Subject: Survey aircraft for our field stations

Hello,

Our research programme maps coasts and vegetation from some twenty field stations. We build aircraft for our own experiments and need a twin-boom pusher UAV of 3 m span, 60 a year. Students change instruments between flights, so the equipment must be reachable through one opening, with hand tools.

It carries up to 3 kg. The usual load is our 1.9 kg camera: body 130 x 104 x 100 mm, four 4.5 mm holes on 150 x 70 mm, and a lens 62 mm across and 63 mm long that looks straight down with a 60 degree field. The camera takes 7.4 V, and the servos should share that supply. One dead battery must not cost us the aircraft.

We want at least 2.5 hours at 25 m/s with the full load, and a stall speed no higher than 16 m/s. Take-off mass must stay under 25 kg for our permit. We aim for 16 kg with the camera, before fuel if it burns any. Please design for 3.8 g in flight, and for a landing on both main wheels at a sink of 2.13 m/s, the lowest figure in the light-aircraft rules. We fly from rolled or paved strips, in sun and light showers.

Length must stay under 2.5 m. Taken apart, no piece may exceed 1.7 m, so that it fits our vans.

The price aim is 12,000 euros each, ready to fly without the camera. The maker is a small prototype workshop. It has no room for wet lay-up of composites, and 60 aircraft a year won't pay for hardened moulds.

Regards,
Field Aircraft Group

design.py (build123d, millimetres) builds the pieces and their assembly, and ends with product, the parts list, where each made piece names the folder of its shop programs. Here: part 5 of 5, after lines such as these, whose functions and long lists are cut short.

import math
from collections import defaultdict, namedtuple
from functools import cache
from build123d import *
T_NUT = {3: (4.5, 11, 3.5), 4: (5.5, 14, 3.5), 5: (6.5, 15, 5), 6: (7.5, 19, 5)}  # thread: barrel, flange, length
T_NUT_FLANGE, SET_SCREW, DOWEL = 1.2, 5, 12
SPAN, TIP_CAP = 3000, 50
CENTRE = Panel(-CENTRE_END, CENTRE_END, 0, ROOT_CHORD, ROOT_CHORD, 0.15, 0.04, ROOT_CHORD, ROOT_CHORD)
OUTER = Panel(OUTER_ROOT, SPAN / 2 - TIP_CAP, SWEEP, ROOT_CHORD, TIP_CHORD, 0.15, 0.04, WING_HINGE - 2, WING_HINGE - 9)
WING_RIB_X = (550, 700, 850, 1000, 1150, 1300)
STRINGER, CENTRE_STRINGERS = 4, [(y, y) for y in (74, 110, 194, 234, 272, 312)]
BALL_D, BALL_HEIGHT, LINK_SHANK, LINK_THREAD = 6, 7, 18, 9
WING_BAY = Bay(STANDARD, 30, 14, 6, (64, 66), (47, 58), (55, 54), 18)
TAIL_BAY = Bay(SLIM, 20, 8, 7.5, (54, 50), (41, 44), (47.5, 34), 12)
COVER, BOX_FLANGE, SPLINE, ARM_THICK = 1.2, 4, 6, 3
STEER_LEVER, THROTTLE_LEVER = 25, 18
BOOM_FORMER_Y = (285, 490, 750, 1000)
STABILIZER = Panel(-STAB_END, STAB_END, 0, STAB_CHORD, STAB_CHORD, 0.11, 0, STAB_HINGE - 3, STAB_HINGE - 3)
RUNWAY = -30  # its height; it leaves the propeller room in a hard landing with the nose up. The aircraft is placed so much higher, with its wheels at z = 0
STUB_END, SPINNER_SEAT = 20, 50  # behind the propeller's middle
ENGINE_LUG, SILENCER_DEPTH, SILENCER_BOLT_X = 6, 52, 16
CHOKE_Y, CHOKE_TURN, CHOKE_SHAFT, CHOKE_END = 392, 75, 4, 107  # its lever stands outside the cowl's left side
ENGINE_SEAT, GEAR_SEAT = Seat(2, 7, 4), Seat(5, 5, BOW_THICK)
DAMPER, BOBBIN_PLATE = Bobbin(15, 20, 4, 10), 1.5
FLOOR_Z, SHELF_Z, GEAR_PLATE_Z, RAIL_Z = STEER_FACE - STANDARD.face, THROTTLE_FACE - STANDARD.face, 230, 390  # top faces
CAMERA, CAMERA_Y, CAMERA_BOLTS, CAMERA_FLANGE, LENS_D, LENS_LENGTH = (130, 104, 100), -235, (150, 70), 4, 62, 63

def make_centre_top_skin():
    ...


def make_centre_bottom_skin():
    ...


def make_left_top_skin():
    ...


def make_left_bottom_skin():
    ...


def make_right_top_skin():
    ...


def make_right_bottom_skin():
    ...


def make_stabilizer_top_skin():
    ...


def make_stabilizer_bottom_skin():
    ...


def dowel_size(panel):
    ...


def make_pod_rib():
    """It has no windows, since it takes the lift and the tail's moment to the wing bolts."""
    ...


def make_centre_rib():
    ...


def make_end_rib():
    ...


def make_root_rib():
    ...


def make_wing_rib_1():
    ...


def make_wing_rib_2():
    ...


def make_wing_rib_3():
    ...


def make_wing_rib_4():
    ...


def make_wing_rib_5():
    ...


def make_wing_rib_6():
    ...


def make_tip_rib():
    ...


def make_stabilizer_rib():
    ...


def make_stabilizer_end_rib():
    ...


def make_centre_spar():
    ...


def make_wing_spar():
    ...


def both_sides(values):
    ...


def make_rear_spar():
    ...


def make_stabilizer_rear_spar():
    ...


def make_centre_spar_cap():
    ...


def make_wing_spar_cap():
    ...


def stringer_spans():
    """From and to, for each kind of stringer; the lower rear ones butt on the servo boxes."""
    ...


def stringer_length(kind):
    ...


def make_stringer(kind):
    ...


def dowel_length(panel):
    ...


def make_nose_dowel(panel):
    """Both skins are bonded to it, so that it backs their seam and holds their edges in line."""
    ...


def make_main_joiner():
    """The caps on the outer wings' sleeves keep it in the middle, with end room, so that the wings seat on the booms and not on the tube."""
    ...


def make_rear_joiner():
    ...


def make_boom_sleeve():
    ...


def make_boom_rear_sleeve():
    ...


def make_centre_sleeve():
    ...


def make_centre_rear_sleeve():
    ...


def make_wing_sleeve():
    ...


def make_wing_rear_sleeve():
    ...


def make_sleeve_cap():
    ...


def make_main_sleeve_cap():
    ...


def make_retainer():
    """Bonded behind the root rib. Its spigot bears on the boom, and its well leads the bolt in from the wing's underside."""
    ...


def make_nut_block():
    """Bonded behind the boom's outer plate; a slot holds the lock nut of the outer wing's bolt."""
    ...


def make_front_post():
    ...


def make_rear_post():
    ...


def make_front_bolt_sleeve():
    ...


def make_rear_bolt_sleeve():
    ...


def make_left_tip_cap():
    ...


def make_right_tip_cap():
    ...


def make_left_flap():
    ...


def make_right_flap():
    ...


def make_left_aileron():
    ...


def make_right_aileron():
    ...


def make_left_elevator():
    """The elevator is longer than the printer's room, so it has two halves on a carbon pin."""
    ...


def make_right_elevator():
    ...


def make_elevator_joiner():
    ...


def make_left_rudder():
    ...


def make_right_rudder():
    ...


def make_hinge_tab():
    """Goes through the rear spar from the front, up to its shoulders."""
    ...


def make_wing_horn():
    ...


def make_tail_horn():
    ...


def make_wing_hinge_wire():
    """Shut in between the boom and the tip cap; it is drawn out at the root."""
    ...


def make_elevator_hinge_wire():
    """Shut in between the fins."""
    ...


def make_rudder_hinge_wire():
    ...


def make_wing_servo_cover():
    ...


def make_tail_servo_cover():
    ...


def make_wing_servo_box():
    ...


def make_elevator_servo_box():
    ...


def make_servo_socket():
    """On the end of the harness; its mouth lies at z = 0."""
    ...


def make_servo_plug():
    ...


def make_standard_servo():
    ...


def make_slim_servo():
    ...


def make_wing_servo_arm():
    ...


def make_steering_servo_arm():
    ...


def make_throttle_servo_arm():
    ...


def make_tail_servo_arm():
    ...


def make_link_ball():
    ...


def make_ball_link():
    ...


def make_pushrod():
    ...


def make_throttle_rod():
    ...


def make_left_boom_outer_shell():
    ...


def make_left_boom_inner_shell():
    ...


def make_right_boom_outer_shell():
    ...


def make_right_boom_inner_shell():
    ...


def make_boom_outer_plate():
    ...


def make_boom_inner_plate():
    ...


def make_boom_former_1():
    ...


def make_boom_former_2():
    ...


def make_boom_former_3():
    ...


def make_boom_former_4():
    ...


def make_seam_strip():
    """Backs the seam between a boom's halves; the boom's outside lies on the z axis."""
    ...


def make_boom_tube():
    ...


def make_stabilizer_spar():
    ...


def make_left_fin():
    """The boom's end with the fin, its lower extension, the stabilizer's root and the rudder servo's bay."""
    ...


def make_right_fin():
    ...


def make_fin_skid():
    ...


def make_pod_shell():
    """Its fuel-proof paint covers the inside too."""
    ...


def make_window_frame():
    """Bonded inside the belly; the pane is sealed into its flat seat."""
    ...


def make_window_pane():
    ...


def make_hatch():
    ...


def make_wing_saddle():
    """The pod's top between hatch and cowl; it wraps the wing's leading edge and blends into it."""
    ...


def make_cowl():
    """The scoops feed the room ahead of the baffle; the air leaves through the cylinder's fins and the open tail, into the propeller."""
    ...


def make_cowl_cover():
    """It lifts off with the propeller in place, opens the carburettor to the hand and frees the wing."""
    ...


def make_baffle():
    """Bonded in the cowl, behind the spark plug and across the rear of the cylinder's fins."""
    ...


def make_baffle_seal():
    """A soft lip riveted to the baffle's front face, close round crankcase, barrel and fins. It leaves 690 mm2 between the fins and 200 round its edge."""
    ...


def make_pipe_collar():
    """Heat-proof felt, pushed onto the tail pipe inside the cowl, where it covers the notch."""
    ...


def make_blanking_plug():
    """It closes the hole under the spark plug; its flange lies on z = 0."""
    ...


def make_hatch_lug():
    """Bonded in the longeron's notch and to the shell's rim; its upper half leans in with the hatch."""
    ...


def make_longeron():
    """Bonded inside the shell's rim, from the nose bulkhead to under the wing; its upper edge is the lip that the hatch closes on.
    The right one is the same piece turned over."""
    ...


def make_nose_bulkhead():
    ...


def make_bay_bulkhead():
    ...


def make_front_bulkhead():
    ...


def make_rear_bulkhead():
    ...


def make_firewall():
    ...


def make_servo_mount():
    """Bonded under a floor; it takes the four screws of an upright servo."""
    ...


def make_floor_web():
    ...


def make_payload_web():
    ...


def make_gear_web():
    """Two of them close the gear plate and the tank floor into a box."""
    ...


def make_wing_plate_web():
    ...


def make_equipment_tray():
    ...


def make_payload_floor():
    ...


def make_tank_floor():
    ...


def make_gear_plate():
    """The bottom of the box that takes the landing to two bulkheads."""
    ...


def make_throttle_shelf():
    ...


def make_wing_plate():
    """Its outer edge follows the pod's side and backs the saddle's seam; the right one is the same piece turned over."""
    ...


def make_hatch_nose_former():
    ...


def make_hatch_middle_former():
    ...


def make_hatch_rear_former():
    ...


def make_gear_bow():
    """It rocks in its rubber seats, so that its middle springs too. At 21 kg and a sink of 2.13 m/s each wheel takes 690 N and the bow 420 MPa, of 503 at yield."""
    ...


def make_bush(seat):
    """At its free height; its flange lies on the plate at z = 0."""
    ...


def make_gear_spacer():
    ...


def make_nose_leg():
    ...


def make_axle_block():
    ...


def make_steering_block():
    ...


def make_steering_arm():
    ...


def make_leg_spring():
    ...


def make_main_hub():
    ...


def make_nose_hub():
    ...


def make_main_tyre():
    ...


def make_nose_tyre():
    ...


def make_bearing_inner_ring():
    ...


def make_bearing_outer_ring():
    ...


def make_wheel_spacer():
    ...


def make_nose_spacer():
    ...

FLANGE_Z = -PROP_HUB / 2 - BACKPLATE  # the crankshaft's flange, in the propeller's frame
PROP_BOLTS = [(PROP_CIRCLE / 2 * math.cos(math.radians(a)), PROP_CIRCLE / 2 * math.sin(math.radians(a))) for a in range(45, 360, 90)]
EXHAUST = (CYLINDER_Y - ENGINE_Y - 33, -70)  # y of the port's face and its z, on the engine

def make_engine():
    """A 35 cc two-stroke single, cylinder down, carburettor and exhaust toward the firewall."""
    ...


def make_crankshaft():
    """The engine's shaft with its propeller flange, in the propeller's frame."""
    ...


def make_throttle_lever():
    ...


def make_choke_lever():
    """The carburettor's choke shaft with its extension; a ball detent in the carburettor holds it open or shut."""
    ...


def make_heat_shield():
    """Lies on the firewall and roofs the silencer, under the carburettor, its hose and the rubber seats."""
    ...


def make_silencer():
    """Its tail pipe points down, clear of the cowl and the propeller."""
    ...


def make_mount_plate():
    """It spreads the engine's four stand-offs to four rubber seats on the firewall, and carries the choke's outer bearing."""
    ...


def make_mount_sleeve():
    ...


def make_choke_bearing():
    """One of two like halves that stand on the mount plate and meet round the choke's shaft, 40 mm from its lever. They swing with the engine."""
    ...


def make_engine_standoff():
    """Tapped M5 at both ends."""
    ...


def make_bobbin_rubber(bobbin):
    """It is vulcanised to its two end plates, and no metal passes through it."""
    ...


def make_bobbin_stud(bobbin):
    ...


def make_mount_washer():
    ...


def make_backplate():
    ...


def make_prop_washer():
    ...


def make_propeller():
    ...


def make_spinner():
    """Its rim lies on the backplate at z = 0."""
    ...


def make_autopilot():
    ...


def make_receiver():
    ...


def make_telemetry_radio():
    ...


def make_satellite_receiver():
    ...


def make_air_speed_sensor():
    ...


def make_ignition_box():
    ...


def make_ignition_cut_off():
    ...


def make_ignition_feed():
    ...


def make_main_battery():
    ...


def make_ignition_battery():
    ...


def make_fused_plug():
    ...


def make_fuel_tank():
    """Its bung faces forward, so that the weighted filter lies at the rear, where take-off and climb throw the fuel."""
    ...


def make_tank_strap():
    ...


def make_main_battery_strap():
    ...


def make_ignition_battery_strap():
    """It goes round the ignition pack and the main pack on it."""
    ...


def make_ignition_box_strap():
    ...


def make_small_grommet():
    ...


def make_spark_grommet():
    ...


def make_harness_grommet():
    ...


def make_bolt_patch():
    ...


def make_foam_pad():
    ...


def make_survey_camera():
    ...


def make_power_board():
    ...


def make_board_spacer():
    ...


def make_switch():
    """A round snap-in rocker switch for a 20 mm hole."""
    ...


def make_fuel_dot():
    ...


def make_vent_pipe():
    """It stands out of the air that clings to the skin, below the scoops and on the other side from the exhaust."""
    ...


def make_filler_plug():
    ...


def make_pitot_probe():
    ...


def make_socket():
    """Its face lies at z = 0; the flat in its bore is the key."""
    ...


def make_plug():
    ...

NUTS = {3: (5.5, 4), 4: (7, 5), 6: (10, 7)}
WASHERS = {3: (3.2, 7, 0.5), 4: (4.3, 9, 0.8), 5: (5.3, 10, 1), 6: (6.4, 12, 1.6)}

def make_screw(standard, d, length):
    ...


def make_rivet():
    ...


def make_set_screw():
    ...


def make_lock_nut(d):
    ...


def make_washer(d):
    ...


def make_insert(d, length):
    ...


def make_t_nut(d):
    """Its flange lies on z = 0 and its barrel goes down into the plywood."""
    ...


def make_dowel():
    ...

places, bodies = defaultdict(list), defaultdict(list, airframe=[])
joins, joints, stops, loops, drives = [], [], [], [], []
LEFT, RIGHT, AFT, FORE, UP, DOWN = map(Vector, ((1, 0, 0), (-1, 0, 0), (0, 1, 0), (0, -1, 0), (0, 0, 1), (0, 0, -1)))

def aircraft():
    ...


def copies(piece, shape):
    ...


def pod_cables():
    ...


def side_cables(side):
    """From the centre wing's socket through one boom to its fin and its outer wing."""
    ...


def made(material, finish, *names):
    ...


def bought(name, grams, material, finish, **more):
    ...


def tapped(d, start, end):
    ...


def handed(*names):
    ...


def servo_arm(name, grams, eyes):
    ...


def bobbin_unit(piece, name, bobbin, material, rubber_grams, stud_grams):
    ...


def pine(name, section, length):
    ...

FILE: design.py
def bill():
    carbon, glass = ("carbon fibre", "black plastic"), ("glass fibre", "light green plastic")
    engine, link = "petrol motor, two-stroke engine 35 cc 2.8 kW with carburettor and choke", "ball link M3"
    servo, slim = "digital servo 40 x 20, 7.4 V 2.5 A, 2.5 N m, metal gears", "digital servo 30 x 10, 7.4 V 1.5 A, 1.6 N m, metal gears"
    screws = {name: {"bought": name.replace("Screw", "ISO4762"), **({"finish": "white paint"} if name in ("Screw M4x16", "Screw M3x40") else {})} for name in places if name.startswith("Screw")}
    return {
        **made("ASA", "white paint", "Pod shell", "Hatch", "Centre top skin", "Centre bottom skin", "Stabilizer top skin", "Stabilizer bottom skin",
               *handed("top skin", "bottom skin", "boom outer shell", "boom inner shell")),
        **made("PA12", "white paint", "Wing saddle", "Cowl", "Cowl cover", "Spinner", "Fin skid", "Wing servo cover", "Tail servo cover", *handed("fin", "tip cap", "flap", "aileron", "rudder", "elevator")),
        **made("PA12", "white plastic", "Front post", "Rear post", "Retainer", "Nut block", "Choke bearing", "Hatch lug", "Servo mount", "Wing servo box", "Elevator servo box", "Window frame"),
        **made("plywood", "plywood", "Firewall", "Rear bulkhead", "Front bulkhead", "Bay bulkhead", "Nose bulkhead", "Throttle shelf", "Wing plate", "Gear plate", "Tank floor",
               "Equipment tray", "Payload floor", "Longeron", "Floor web", "Payload web", "Gear web", "Wing plate web", "Hatch nose former", "Hatch middle former", "Hatch rear former", "Centre spar", "Pod rib", "Centre rib", "End rib", "Wing spar",
               "Rear spar", "Root rib", "Tip rib", "Sleeve cap", "Main sleeve cap", *(f"Wing rib {n + 1}" for n in range(len(WING_RIB_X))), "Stabilizer rear spar", "Stabilizer rib",
               "Stabilizer end rib", "Boom outer plate", "Boom inner plate", *(f"Boom former {n + 1}" for n in range(len(BOOM_FORMER_Y)))),
        **made("phenolic laminate", "brown plastic", "Hinge tab", "Baffle"),
        **made("phenolic laminate", "white paint", "Wing horn", "Tail horn"),
        **made("aluminium 7075-T6", "white paint", "Gear bow"),
        **made("aluminium 7075-T6", "aluminium", "Main joiner"),
        **made("aluminium 6061-T6", "aluminium", "Nose hub", "Axle block", "Steering arm", "Engine standoff", "Gear spacer", "Wheel spacer", "Nose spacer", "Backplate", "Prop washer",
               "Front bolt sleeve", "Rear bolt sleeve", "Mount plate", "Mount sleeve"),
        **made("aluminium 5052-H32", "aluminium", "Heat shield"),
        **made("PA6", "dark grey plastic", "Main hub"),
        **made("acetal (POM)", "dark grey plastic", "Steering block", "Board spacer"),
        **made("stainless steel 304", "stainless steel", "Pushrod", "Throttle rod", "Wing hinge wire", "Elevator hinge wire", "Rudder hinge wire"),
        **made("spring steel", "zinc steel", "Nose leg", "Leg spring"),
        **made("beech", "beech", "Propeller"),
        **made("silicone", "black rubber", "Baffle seal"),
        **made("foam", "dark grey foam", "Foam pad"),
        **made("FR4", "green", "Power board"),
        "Boom tube": bought("carbon tube 22 x 20 x 830", 85, *carbon),
        "Stabilizer spar": bought("carbon tube 12 x 10 x 730", 39, *carbon),
        "Rear joiner": bought("carbon tube 12 x 10 x 1100", 59, *carbon),
        "Elevator joiner": bought("carbon rod 4 x 26", 1, *carbon),
        "Centre spar cap": bought("carbon strip 10 x 2 x 690", 21, *carbon),
        "Wing spar cap": bought("carbon strip 10 x 2 x 1047", 32, *carbon),
        **{f"{kind} stringer": pine(f"strip {STRINGER} x {STRINGER}", STRINGER**2, stringer_length(kind)) for kind in stringer_spans()},
        **{f"{name} nose dowel": pine(f"dowel {dowel_size(panel)}", math.pi / 4 * dowel_size(panel) ** 2, dowel_length(panel))
           for name, panel in (("Centre", CENTRE), ("Wing", OUTER), ("Stabilizer", STABILIZER))},
        "Seam strip": bought("curved ASA joining strip 14 x 1 x 900", 14, "ASA", "white plastic"),
        "Boom sleeve": bought("glass-fibre sleeve 32 x 30.2 x 37", 6, *glass),
        "Boom rear sleeve": bought("glass-fibre sleeve 14 x 12.2 x 37", 2.5, *glass),
        "Centre sleeve": bought("glass-fibre sleeve 32 x 30.2 x 703", 110, *glass),
        "Wing sleeve": bought("glass-fibre sleeve 32 x 30.2 x 307", 48, *glass),
        "Centre rear sleeve": bought("glass-fibre sleeve 14 x 12.2 x 703", 47, *glass),
        "Wing rear sleeve": bought("glass-fibre sleeve 14 x 12.2 x 157", 10, *glass),
        "Main tyre": bought("rubber tyre 100 x 20", 70, "rubber", "#a8aebb plastic"),
        "Nose tyre": bought("rubber tyre 90 x 22", 85, "rubber", "black rubber"),
        "Bearing inner ring": {"bought": "BEARING 626"},
        "Bearing outer ring": {"bought": "BEARING 626"},  # order as 626-2RS: greased, with a rubber seal on each side
        "Engine": bought(engine, 760, "aluminium A356", "aluminium", threads=[tapped(5, (x, *EXHAUST), (x, EXHAUST[0] + 12, EXHAUST[1])) for x in both_sides([SILENCER_BOLT_X])]),
        "Crankshaft": bought(engine, 185, "alloy steel 42CrMo4", "steel",
                             threads=[tapped(5, (0, 0, STUB_END), (0, 0, STUB_END - 14)), *(tapped(5, (x, y, FLANGE_Z), (x, y, FLANGE_Z - 16)) for x, y in PROP_BOLTS)]),
        "Throttle lever": bought(engine, 8, "brass C360", "brass", threads=[tapped(3, (THROTTLE_LEVER, 0, 0), (THROTTLE_LEVER, 0, -ARM_THICK))]),
        "Choke lever": bought(engine, 14, "brass C360", "brass"),
        "Isolator": bought("flanged rubber bush 20 x 8, bore 8, for an 11 mm hole, 55 Shore A", 2.6, "rubber NBR", "black rubber"),
        "Gear bush": bought("flanged rubber bush 20 x 6, bore 8, for an 11 mm hole, 80 Shore A", 2.1, "rubber NBR", "black rubber"),
        **bobbin_unit("Camera damper", "rubber bobbin 15 x 20, M4 x 10, 40 Shore A", DAMPER, "rubber NR", 2.8, 3),
        "Window pane": bought("clear filter glass 82 x 2, coated", 26, "glass", "clear"),
        "Silencer": bought("silencer for a 35 cc engine", 120, "aluminium 6061-T6", "aluminium"),
        "Ignition box": bought("ignition unit 7.4 V 0.8 A", 120, "aluminium 6061-T6", "aluminium"),
        "Ignition cut off": bought("opto-isolated ignition cut-off 7.4 V 3 A", 20, "ABS", "red plastic"),
        "Ignition feed": bought("twin-input diode unit 7.4 V 3 A with noise filter", 25, "ABS", "red plastic"),
        "Fuel tank": bought("petrol tank 2.3 l with bung and weighted filter", 170, "HDPE", "white plastic"),
        "Fuel dot": bought("fuel bulkhead fitting 6 mm", 3, "aluminium 6061-T6", "white paint"),
        "Vent pipe": bought("fuel vent fitting 6 mm with a pipe of 25 mm", 3.5, "aluminium 6061-T6", "white paint"),
        "Standard servo": bought(servo, 65, "PA6-GF30", "black plastic"),
        "Wing servo arm": servo_arm(servo, 4, [WING_BAY.arm]),
        "Steering servo arm": servo_arm(servo, 5, both_sides([STEER_LEVER])),
        "Throttle servo arm": servo_arm(servo, 3, [THROTTLE_LEVER]),
        "Slim servo": bought(slim, 31, "aluminium 6061-T6", "black paint"),
        "Tail servo arm": servo_arm(slim, 3, [TAIL_BAY.arm]),
        "Ball link": bought(link, 1, "PA6", "white plastic", threads=[tapped(3, (LINK_SHANK, 0, 0), (LINK_SHANK - LINK_THREAD - 2, 0, 0))]),
        "Link ball": bought(link, 1, "brass C360", "steel"),
        "Main battery": bought("lithium polymer battery 7.4 V 16 Ah, hard case, with protection and thermistor", 760, "ABS", "black plastic"),
        "Ignition battery": bought("lithium polymer battery 7.4 V 5 Ah, hard case, with protection and thermistor", 290, "ABS", "black plastic"),
        "Main battery plug": bought("XT60 plug with blade fuse 20 A", 9, "PA6", "yellow plastic"),
        "Ignition battery plug": bought("XT60 plug with blade fuse 3 A", 9, "PA6", "red plastic"),
        "Main battery strap": bought("hook-and-loop strap 20 x 300", 5, "fabric", "black fabric"),
        "Ignition battery strap": bought("hook-and-loop strap 20 x 350", 6, "fabric", "black fabric"),
        "Ignition box strap": bought("hook-and-loop strap 20 x 200", 3, "fabric", "black fabric"),
        "Filler plug": bought("fuel filler plug", 0.4, "rubber NBR", "white plastic"),
        "Small grommet": bought("split grommet 10 x 5", 1, "silicone", "black rubber"),
        "Spark grommet": bought("split grommet 30 x 5", 9, "silicone", "black rubber"),
        "Pipe collar": bought("glass-fibre felt washer 13.5 x 38 x 2, to 550 C", 0.5, "felt", "light grey felt"),
        "Blanking plug": bought("blanking plug for a 28 mm hole", 3.5, "silicone", "white plastic"),
        "Harness grommet": bought("split grommet 16 x 5", 1, "rubber NBR", "black rubber"),
        "Bolt patch": bought("self-adhesive vinyl patch 18 mm", 0.1, "PVC", "white paint"),
        "Mount washer": bought("penny washer 5.3 x 20 x 1.5", 3.4, "steel DC01", "zinc steel"),
        "Tank strap": bought("hook-and-loop strap 20 x 550", 9, "fabric", "black fabric"),
        "Switch": bought("round rocker switch 20 mm, 12 V 20 A", 6, "PA6", "white plastic"),
        "Autopilot": bought("autopilot 5 V 0.5 A with inertial unit, barometer, battery monitor and 14 servo outputs", 40, "ABS", "black plastic"),
        "Receiver": bought("radio control receiver 2.4 GHz 5 V 0.1 A", 17, "ABS", "black plastic"),
        "Telemetry radio": bought("telemetry radio 900 MHz 5 V 0.1 A", 25, "ABS", "blue plastic"),
        "Satellite receiver": bought("satellite receiver with compass 5 V 0.1 A", 30, "ABS", "black plastic"),
        "Air speed sensor": bought("differential pressure sensor 5 V 0.01 A", 8, "ABS", "grey plastic"),
        "Pitot probe": bought("pitot probe 6 mm", 9, "aluminium 6061-T6", "white paint"),
        "Survey camera": bought("survey camera 7.4 V 1.5 A", 1900, "aluminium 6061-T6", "black paint"),
        "Socket": bought("keyed round socket 12 mm, 12 floating poles of 3 A", 4, "PA6", "black plastic"),
        "Plug": bought("keyed round plug 12 mm, 12 poles of 3 A", 4, "PA6", "black plastic"),
        "Servo socket": bought("keyed wire-to-wire socket, 3 poles of 3 A", 0.6, "PA6", "black plastic"),
        "Servo plug": bought("keyed wire-to-wire plug, 3 poles of 3 A", 0.4, "PA6", "white plastic"),
        **screws,
        **{f"T-nut M{d}": bought(f"pronged T-nut M{d}", {3: 1, 4: 1.6, 5: 2, 6: 3.2}[d], "steel DC01", "zinc steel", threads=[tapped(d, (0, 0, T_NUT_FLANGE), (0, 0, -length))]) for d, (*_, length) in T_NUT.items()},
        **{f"Lock nut M{d}": {"bought": f"ISO10511 M{d}"} for d in NUTS},
        **{f"Washer M{d}": {"bought": f"ISO7089 M{d}"} for d in WASHERS},
        "Insert M3": {"bought": "INSERT M3x5"},
        "Rivet": {"bought": "RIVET 3x4", "material": "aluminium 5052", "finish": "aluminium", "set": True},
        "Set screw": {"bought": f"ISO4026 M4x{SET_SCREW}"},
        "Dowel": {"bought": f"ISO2338 5x{DOWEL}"},
        "Tapping screw": {"bought": "TAPPING 2.9x9.5"},
        "Long tapping screw": {"bought": "TAPPING 2.9x13"},
        "Small tapping screw": {"bought": "TAPPING 2.2x6.5", "finish": "white paint"},
        "Hatch screw": {"bought": "ISO7380 M3x8", "finish": "white paint"},
    }


if __name__ == "__main__":
    order = aircraft()
    assembly = Compound(children=[
        *copies("Pod shell", make_pod_shell()),  # Pod shell
        *copies("Window frame", make_window_frame()),  # Window frame
        *copies("Window pane", make_window_pane()),  # Window pane
        *copies("Firewall", make_firewall()),  # Firewall
        *copies("Small grommet", make_small_grommet()),  # Small grommet
        *copies("Spark grommet", make_spark_grommet()),  # Spark grommet
        *copies("Heat shield", make_heat_shield()),  # Heat shield
        *copies("Mount plate", make_mount_plate()),  # Mount plate
        *copies("Isolator", make_bush(ENGINE_SEAT)),  # Isolator
        *copies("Mount sleeve", make_mount_sleeve()),  # Mount sleeve
        *copies("Engine standoff", make_engine_standoff()),  # Engine standoff
        *copies("Mount washer", make_mount_washer()),  # Mount washer
        *copies("Throttle shelf", make_throttle_shelf()),  # Throttle shelf
        *copies("Servo mount", make_servo_mount()),  # Servo mount
        *copies("Wing plate", make_wing_plate()),  # Wing plate
        *copies("Rear bulkhead", make_rear_bulkhead()),  # Rear bulkhead
        *copies("Wing plate web", make_wing_plate_web()),  # Wing plate web
        *copies("Gear plate", make_gear_plate()),  # Gear plate
        *copies("Gear web", make_gear_web()),  # Gear web
        *copies("Tank floor", make_tank_floor()),  # Tank floor
        *copies("Front bulkhead", make_front_bulkhead()),  # Front bulkhead
        *copies("Equipment tray", make_equipment_tray()),  # Equipment tray
        *copies("Bay bulkhead", make_bay_bulkhead()),  # Bay bulkhead
        *copies("Payload floor", make_payload_floor()),  # Payload floor
        *copies("Payload web", make_payload_web()),  # Payload web
        *copies("Floor web", make_floor_web()),  # Floor web
        *copies("Nose bulkhead", make_nose_bulkhead()),  # Nose bulkhead
        *copies("Longeron", make_longeron()),  # Longeron
        *copies("Steering block", make_steering_block()),  # Steering block
        *copies("Steering arm", make_steering_arm()),  # Steering arm
        *copies("Leg spring", make_leg_spring()),  # Leg spring
        *copies("Nose leg", make_nose_leg()),  # Nose leg
        *copies("Axle block", make_axle_block()),  # Axle block
        *copies("Nose spacer", make_nose_spacer()),  # Nose spacer
        *copies("Nose hub", make_nose_hub()),  # Nose hub
        *copies("Bearing outer ring", make_bearing_outer_ring()),  # Bearing outer ring
        *copies("Bearing inner ring", make_bearing_inner_ring()),  # Bearing inner ring
        *copies("Wheel spacer", make_wheel_spacer()),  # Wheel spacer
        *copies("Nose tyre", make_nose_tyre()),  # Nose tyre
        *copies("Standard servo", make_standard_servo()),  # Standard servo
        *copies("Steering servo arm", make_steering_servo_arm()),  # Steering servo arm
        *copies("Pushrod", make_pushrod()),  # Pushrod
        *copies("Ball link", make_ball_link()),  # Ball link
        *copies("Link ball", make_link_ball()),  # Link ball
        *copies("Gear spacer", make_gear_spacer()),  # Gear spacer
        *copies("Gear bush", make_bush(GEAR_SEAT)),  # Gear bush
        *copies("Gear bow", make_gear_bow()),  # Gear bow
        *copies("Main hub", make_main_hub()),  # Main hub
        *copies("Main tyre", make_main_tyre()),  # Main tyre
        *copies("Throttle servo arm", make_throttle_servo_arm()),  # Throttle servo arm
        *copies("Throttle rod", make_throttle_rod()),  # Throttle rod
        *copies("Engine", make_engine()),  # Engine
        *copies("Crankshaft", make_crankshaft()),  # Crankshaft
        *copies("Throttle lever", make_throttle_lever()),  # Throttle lever
        *copies("Choke lever", make_choke_lever()),  # Choke lever
        *copies("Silencer", make_silencer()),  # Silencer
        *copies("Pipe collar", make_pipe_collar()),  # Pipe collar
        *copies("Choke bearing", make_choke_bearing()),  # Choke bearing
        *copies("Foam pad", make_foam_pad()),  # Foam pad
        *copies("Main battery", make_main_battery()),  # Main battery
        *copies("Main battery strap", make_main_battery_strap()),  # Main battery strap
        *copies("Main battery plug", make_fused_plug()),  # Main battery plug
        *copies("Ignition battery", make_ignition_battery()),  # Ignition battery
        *copies("Ignition battery strap", make_ignition_battery_strap()),  # Ignition battery strap
        *copies("Ignition battery plug", make_fused_plug()),  # Ignition battery plug
        *copies("Survey camera", make_survey_camera()),  # Survey camera
        *copies("Camera damper", make_bobbin_rubber(DAMPER)),  # Camera damper
        *copies("Camera damper stud", make_bobbin_stud(DAMPER)),  # Camera damper stud
        *copies("Board spacer", make_board_spacer()),  # Board spacer
        *copies("Power board", make_power_board()),  # Power board
        *copies("Autopilot", make_autopilot()),  # Autopilot
        *copies("Receiver", make_receiver()),  # Receiver
        *copies("Telemetry radio", make_telemetry_radio()),  # Telemetry radio
        *copies("Satellite receiver", make_satellite_receiver()),  # Satellite receiver
        *copies("Air speed sensor", make_air_speed_sensor()),  # Air speed sensor
        *copies("Ignition box", make_ignition_box()),  # Ignition box
        *copies("Ignition box strap", make_ignition_box_strap()),  # Ignition box strap
        *copies("Ignition cut off", make_ignition_cut_off()),  # Ignition cut off
        *copies("Ignition feed", make_ignition_feed()),  # Ignition feed
        *copies("Fuel tank", make_fuel_tank()),  # Fuel tank
        *copies("Tank strap", make_tank_strap()),  # Tank strap
        *copies("Switch", make_switch()),  # Switch
        *copies("Pitot probe", make_pitot_probe()),  # Pitot probe
        *copies("Fuel dot", make_fuel_dot()),  # Fuel dot
        *copies("Filler plug", make_filler_plug()),  # Filler plug
        *copies("Vent pipe", make_vent_pipe()),  # Vent pipe
        *copies("Hatch lug", make_hatch_lug()),  # Hatch lug

        *copies("Wing saddle", make_wing_saddle()),  # Wing saddle
        *copies("Centre spar", make_centre_spar()),  # Centre spar
        *copies("Pod rib", make_pod_rib()),  # Pod rib
        *copies("Centre rib", make_centre_rib()),  # Centre rib
        *copies("Centre stringer", make_stringer("Centre")),  # Centre stringer
        *copies("Centre nose dowel", make_nose_dowel(CENTRE)),  # Centre nose dowel
        *copies("End rib", make_end_rib()),  # End rib
        *copies("Socket", make_socket()),  # Socket
        *copies("Centre sleeve", make_centre_sleeve()),  # Centre sleeve
        *copies("Centre rear sleeve", make_centre_rear_sleeve()),  # Centre rear sleeve
        *copies("Centre spar cap", make_centre_spar_cap()),  # Centre spar cap
        *copies("Front post", make_front_post()),  # Front post
        *copies("Front bolt sleeve", make_front_bolt_sleeve()),  # Front bolt sleeve
        *copies("Rear post", make_rear_post()),  # Rear post
        *copies("Rear bolt sleeve", make_rear_bolt_sleeve()),  # Rear bolt sleeve
        *copies("Centre bottom skin", make_centre_bottom_skin()),  # Centre bottom skin
        *copies("Harness grommet", make_harness_grommet()),  # Harness grommet
        *copies("Centre top skin", make_centre_top_skin()),  # Centre top skin
        *copies("Bolt patch", make_bolt_patch()),  # Bolt patch
        *copies("Main joiner", make_main_joiner()),  # Main joiner
        *copies("Rear joiner", make_rear_joiner()),  # Rear joiner
        *copies("Boom tube", make_boom_tube()),  # Boom tube
        *copies("Boom former 1", make_boom_former_1()),  # Boom former 1
        *copies("Boom former 2", make_boom_former_2()),  # Boom former 2
        *copies("Boom former 3", make_boom_former_3()),  # Boom former 3
        *copies("Boom former 4", make_boom_former_4()),  # Boom former 4
        *copies("Boom outer plate", make_boom_outer_plate()),  # Boom outer plate
        *copies("Nut block", make_nut_block()),  # Nut block
        *copies("Left boom outer shell", make_left_boom_outer_shell()),  # Left boom outer shell
        *copies("Boom inner plate", make_boom_inner_plate()),  # Boom inner plate
        *copies("Boom sleeve", make_boom_sleeve()),  # Boom sleeve
        *copies("Boom rear sleeve", make_boom_rear_sleeve()),  # Boom rear sleeve
        *copies("Seam strip", make_seam_strip()),  # Seam strip
        *copies("Plug", make_plug()),  # Plug
        *copies("Left boom inner shell", make_left_boom_inner_shell()),  # Left boom inner shell
        *copies("Left fin", make_left_fin()),  # Left fin
        *copies("Fin skid", make_fin_skid()),  # Fin skid
        *copies("Left rudder", make_left_rudder()),  # Left rudder
        *copies("Tail horn", make_tail_horn()),  # Tail horn
        *copies("Rudder hinge wire", make_rudder_hinge_wire()),  # Rudder hinge wire
        *copies("Tail servo cover", make_tail_servo_cover()),  # Tail servo cover
        *copies("Servo socket", make_servo_socket()),  # Servo socket
        *copies("Servo plug", make_servo_plug()),  # Servo plug
        *copies("Slim servo", make_slim_servo()),  # Slim servo
        *copies("Tail servo arm", make_tail_servo_arm()),  # Tail servo arm
        *copies("Stabilizer spar", make_stabilizer_spar()),  # Stabilizer spar
        *copies("Stabilizer rib", make_stabilizer_rib()),  # Stabilizer rib
        *copies("Stabilizer stringer", make_stringer("Stabilizer")),  # Stabilizer stringer
        *copies("Tail stringer", make_stringer("Tail")),  # Tail stringer
        *copies("Stabilizer nose dowel", make_nose_dowel(STABILIZER)),  # Stabilizer nose dowel
        *copies("Stabilizer rear spar", make_stabilizer_rear_spar()),  # Stabilizer rear spar
        *copies("Hinge tab", make_hinge_tab()),  # Hinge tab
        *copies("Stabilizer end rib", make_stabilizer_end_rib()),  # Stabilizer end rib
        *copies("Stabilizer bottom skin", make_stabilizer_bottom_skin()),  # Stabilizer bottom skin
        *copies("Elevator servo box", make_elevator_servo_box()),  # Elevator servo box
        *copies("Stabilizer top skin", make_stabilizer_top_skin()),  # Stabilizer top skin
        *copies("Right elevator", make_right_elevator()),  # Right elevator
        *copies("Elevator joiner", make_elevator_joiner()),  # Elevator joiner
        *copies("Left elevator", make_left_elevator()),  # Left elevator
        *copies("Elevator hinge wire", make_elevator_hinge_wire()),  # Elevator hinge wire
        *copies("Right boom outer shell", make_right_boom_outer_shell()),  # Right boom outer shell
        *copies("Right boom inner shell", make_right_boom_inner_shell()),  # Right boom inner shell
        *copies("Right fin", make_right_fin()),  # Right fin
        *copies("Right rudder", make_right_rudder()),  # Right rudder
        *copies("Wing spar", make_wing_spar()),  # Wing spar
        *copies("Wing rib 1", make_wing_rib_1()),  # Wing rib 1
        *copies("Wing rib 2", make_wing_rib_2()),  # Wing rib 2
        *copies("Wing rib 3", make_wing_rib_3()),  # Wing rib 3
        *copies("Wing rib 4", make_wing_rib_4()),  # Wing rib 4
        *copies("Wing rib 5", make_wing_rib_5()),  # Wing rib 5
        *copies("Wing rib 6", make_wing_rib_6()),  # Wing rib 6
        *copies("Rear spar", make_rear_spar()),  # Rear spar
        *copies("Root rib", make_root_rib()),  # Root rib
        *copies("Tip rib", make_tip_rib()),  # Tip rib
        *copies("Wing sleeve", make_wing_sleeve()),  # Wing sleeve
        *copies("Wing rear sleeve", make_wing_rear_sleeve()),  # Wing rear sleeve
        *copies("Sleeve cap", make_sleeve_cap()),  # Sleeve cap
        *copies("Main sleeve cap", make_main_sleeve_cap()),  # Main sleeve cap
        *copies("Retainer", make_retainer()),  # Retainer
        *copies("Wing spar cap", make_wing_spar_cap()),  # Wing spar cap
        *copies("Wing stringer", make_stringer("Wing")),  # Wing stringer
        *copies("Nose stringer", make_stringer("Nose")),  # Nose stringer
        *copies("Root stringer", make_stringer("Root")),  # Root stringer
        *copies("Middle stringer", make_stringer("Middle")),  # Middle stringer
        *copies("Tip stringer", make_stringer("Tip")),  # Tip stringer
        *copies("Wing nose dowel", make_nose_dowel(OUTER)),  # Wing nose dowel
        *copies("Left bottom skin", make_left_bottom_skin()),  # Left bottom skin
        *copies("Wing servo box", make_wing_servo_box()),  # Wing servo box
        *copies("Left top skin", make_left_top_skin()),  # Left top skin
        *copies("Left flap", make_left_flap()),  # Left flap
        *copies("Wing horn", make_wing_horn()),  # Wing horn
        *copies("Left aileron", make_left_aileron()),  # Left aileron
        *copies("Wing hinge wire", make_wing_hinge_wire()),  # Wing hinge wire
        *copies("Left tip cap", make_left_tip_cap()),  # Left tip cap
        *copies("Wing servo cover", make_wing_servo_cover()),  # Wing servo cover
        *copies("Wing servo arm", make_wing_servo_arm()),  # Wing servo arm
        *copies("Right bottom skin", make_right_bottom_skin()),  # Right bottom skin
        *copies("Right top skin", make_right_top_skin()),  # Right top skin
        *copies("Right flap", make_right_flap()),  # Right flap
        *copies("Right aileron", make_right_aileron()),  # Right aileron
        *copies("Right tip cap", make_right_tip_cap()),  # Right tip cap
        *copies("Cowl", make_cowl()),  # Cowl
        *copies("Baffle", make_baffle()),  # Baffle
        *copies("Baffle seal", make_baffle_seal()),  # Baffle seal
        *copies("Blanking plug", make_blanking_plug()),  # Blanking plug
        *copies("Cowl cover", make_cowl_cover()),  # Cowl cover
        *copies("Backplate", make_backplate()),  # Backplate
        *copies("Propeller", make_propeller()),  # Propeller
        *copies("Prop washer", make_prop_washer()),  # Prop washer
        *copies("Spinner", make_spinner()),  # Spinner
        *copies("Hatch", make_hatch()),  # Hatch
        *copies("Hatch nose former", make_hatch_nose_former()),  # Hatch nose former
        *copies("Hatch middle former", make_hatch_middle_former()),  # Hatch middle former
        *copies("Hatch rear former", make_hatch_rear_former()),  # Hatch rear former
        *copies("Dowel", make_dowel()),  # Dowel
        *copies("Hatch screw", make_screw("ISO7380", 3, 8)),  # Hatch screw
        *copies("Insert M3", make_insert(3, 5)),  # Insert M3
        *copies("Rivet", make_rivet()),  # Rivet
        *copies("Lock nut M3", make_lock_nut(3)),  # Lock nut M3
        *copies("Lock nut M4", make_lock_nut(4)),  # Lock nut M4
        *copies("Lock nut M6", make_lock_nut(6)),  # Lock nut M6
        *copies("Long tapping screw", make_screw("TAPPING", 2.9, 13)),  # Long tapping screw
        *copies("Screw M3x10", make_screw("ISO4762", 3, 10)),  # Screw M3x10
        *copies("Screw M3x14", make_screw("ISO4762", 3, 14)),  # Screw M3x14
        *copies("Screw M3x40", make_screw("ISO4762", 3, 40)),  # Screw M3x40
        *copies("Screw M4x16", make_screw("ISO4762", 4, 16)),  # Screw M4x16
        *copies("Screw M4x40", make_screw("ISO4762", 4, 40)),  # Screw M4x40
        *copies("Screw M5x16", make_screw("ISO4762", 5, 16)),  # Screw M5x16
        *copies("Screw M5x20", make_screw("ISO4762", 5, 20)),  # Screw M5x20
        *copies("Screw M5x35", make_screw("ISO4762", 5, 35)),  # Screw M5x35
        *copies("Screw M5x40", make_screw("ISO4762", 5, 40)),  # Screw M5x40
        *copies("Screw M5x60", make_screw("ISO4762", 5, 60)),  # Screw M5x60
        *copies("Screw M6x35", make_screw("ISO4762", 6, 35)),  # Screw M6x35
        *copies("Screw M6x40", make_screw("ISO4762", 6, 40)),  # Screw M6x40
        *copies("Screw M6x45", make_screw("ISO4762", 6, 45)),  # Screw M6x45
        *copies("Screw M6x65", make_screw("ISO4762", 6, 65)),  # Screw M6x65
        *copies("Set screw", make_set_screw()),  # Set screw
        *copies("Small tapping screw", make_screw("TAPPING", 2.2, 6.5)),  # Small tapping screw
        *copies("T-nut M3", make_t_nut(3)),  # T-nut M3
        *copies("T-nut M4", make_t_nut(4)),  # T-nut M4
        *copies("T-nut M5", make_t_nut(5)),  # T-nut M5
        *copies("T-nut M6", make_t_nut(6)),  # T-nut M6
        *copies("Tapping screw", make_screw("TAPPING", 2.9, 9.5)),  # Tapping screw
        *copies("Washer M3", make_washer(3)),  # Washer M3
        *copies("Washer M4", make_washer(4)),  # Washer M4
        *copies("Washer M5", make_washer(5)),  # Washer M5
        *copies("Washer M6", make_washer(6)),  # Washer M6
    ])

    product = {
        "name": "Twin-boom pusher UAV, 3 m span",
        "yearly": 60,
        "pieces": bill(),
        "bodies": bodies,
        "joins": joins,
        "joints": joints,
        "stops": stops,
        "loops": loops,
        "drives": drives,
        "tools": [{"on": "Payload floor-1", "at": [0, CAMERA_Y, FLOOR_Z - RUNWAY], "payload_kg": 3}],  # the rated load includes the camera that is drawn
        # It flies with 1.9 to 3 kg on the camera's dampers; a lighter payload is made up to 1.9 kg by plates. The centre of mass then lies 101 to 82 behind the root's
        #   leading edge, at 19 to 13 % of the mean chord of 349, and the tank stands near it. At the forward limit it lands with flaps at a tail lift coefficient of -0.7, of -0.8 at full up elevator.
        # The nose wheel carries 6 to 8 %. The wing's 4 degrees let it land at under 7 degrees nose up, and it would tip back onto its skids only beyond 7 to 10; empty, it only just stands on its wheels.
        "rolls": {"along": FORE, "wheels": [["nose wheel", "Nose tyre-1"], ["left wheel", "Main tyre-1"], ["right wheel", "Main tyre-2"]]},
        # Servo rail, 7.4 V, 5 A in cruise, 11 A in rough air, 21.6 A with all servos stalled, 22.4 A if it feeds the ignition too. Two packs of 16 Ah, each behind its own 20 A fuse, switch and ideal diode,
        #   share it, and either can fly the aircraft home. They last over 4 hours in cruise with a fifth in reserve, even if they feed the ignition too, against fuel for 3, and are charged in place.
        # The power board fuses each servo by itself, at or under the 3 A of every pole behind the fuse. Through its two wing plugs, the centre wing's sockets and the booms,
        #   each flap and aileron (2.5 A stalled, 3 A fuse), each rudder and the elevator (1.5 A, 2 A fuse) has its own feed, return and signal: 12 poles on the left, 9 on the right.
        #   Steering, throttle (2.5 A, 3 A fuse) and camera (1.5 A, 2 A fuse) have plugs of their own.
        # Logic rail, 5 V, 0.8 A: the board's converter, fed from both packs ahead of the bus, feeds the autopilot, and through it receiver, telemetry radio, satellite
        #   receiver and air speed sensor. The same lead reports both packs' voltages and the current.
        #   The autopilot sends nine servo signals to the board, the trigger to the camera and the run signal to the cut-off.
        # Ignition rail, 7.4 V, 0.8 A: ignition battery and servo rail, each behind a 3 A fuse and a diode, then noise filter, ignition switch, cut-off, ignition box, spark plug; the Hall sensor reports to the ignition box.
        # Stop: the ignition switch, or the cut-off when its signal or supply fails, stops the engine; the two main switches cut all servos.
        # Fuel: tank to carburettor, to the plugged filler, and through a loop over the whole tank to the vent pipe under the belly. Air speed: probe to sensor.
        "cables": [*pod_cables(), *side_cables(1), *side_cables(-1)],
        "order": order,
        "show": [
            {"move": {"left aileron": 20, "right aileron": -15, "elevator": 30, "left rudder": 25, "right rudder": 25, "steering": 30}, "seconds": 0.8},
            {"move": {"left aileron": -15, "right aileron": 20, "elevator": -20, "left rudder": -25, "right rudder": -25, "steering": -30}, "seconds": 1},
            {"move": {"left aileron": 0, "right aileron": 0, "elevator": 0, "left rudder": 0, "right rudder": 0, "steering": 0, "throttle": -37.5, "choke": CHOKE_TURN}, "seconds": 0.6},
            {"move": {"left flap": 35, "right flap": 35, "choke": 0, "propeller": 720}, "seconds": 1.2, "steady": True},
            {"move": {"left flap": 15, "right flap": 15, "throttle": 37.5, "elevator": 12, "propeller": 3600, "roll": 900}, "seconds": 2.6, "steady": True},
        ],
        "spec": {"grams": 16000, "size": [SPAN, None, None], "volts": 7.4},
    }
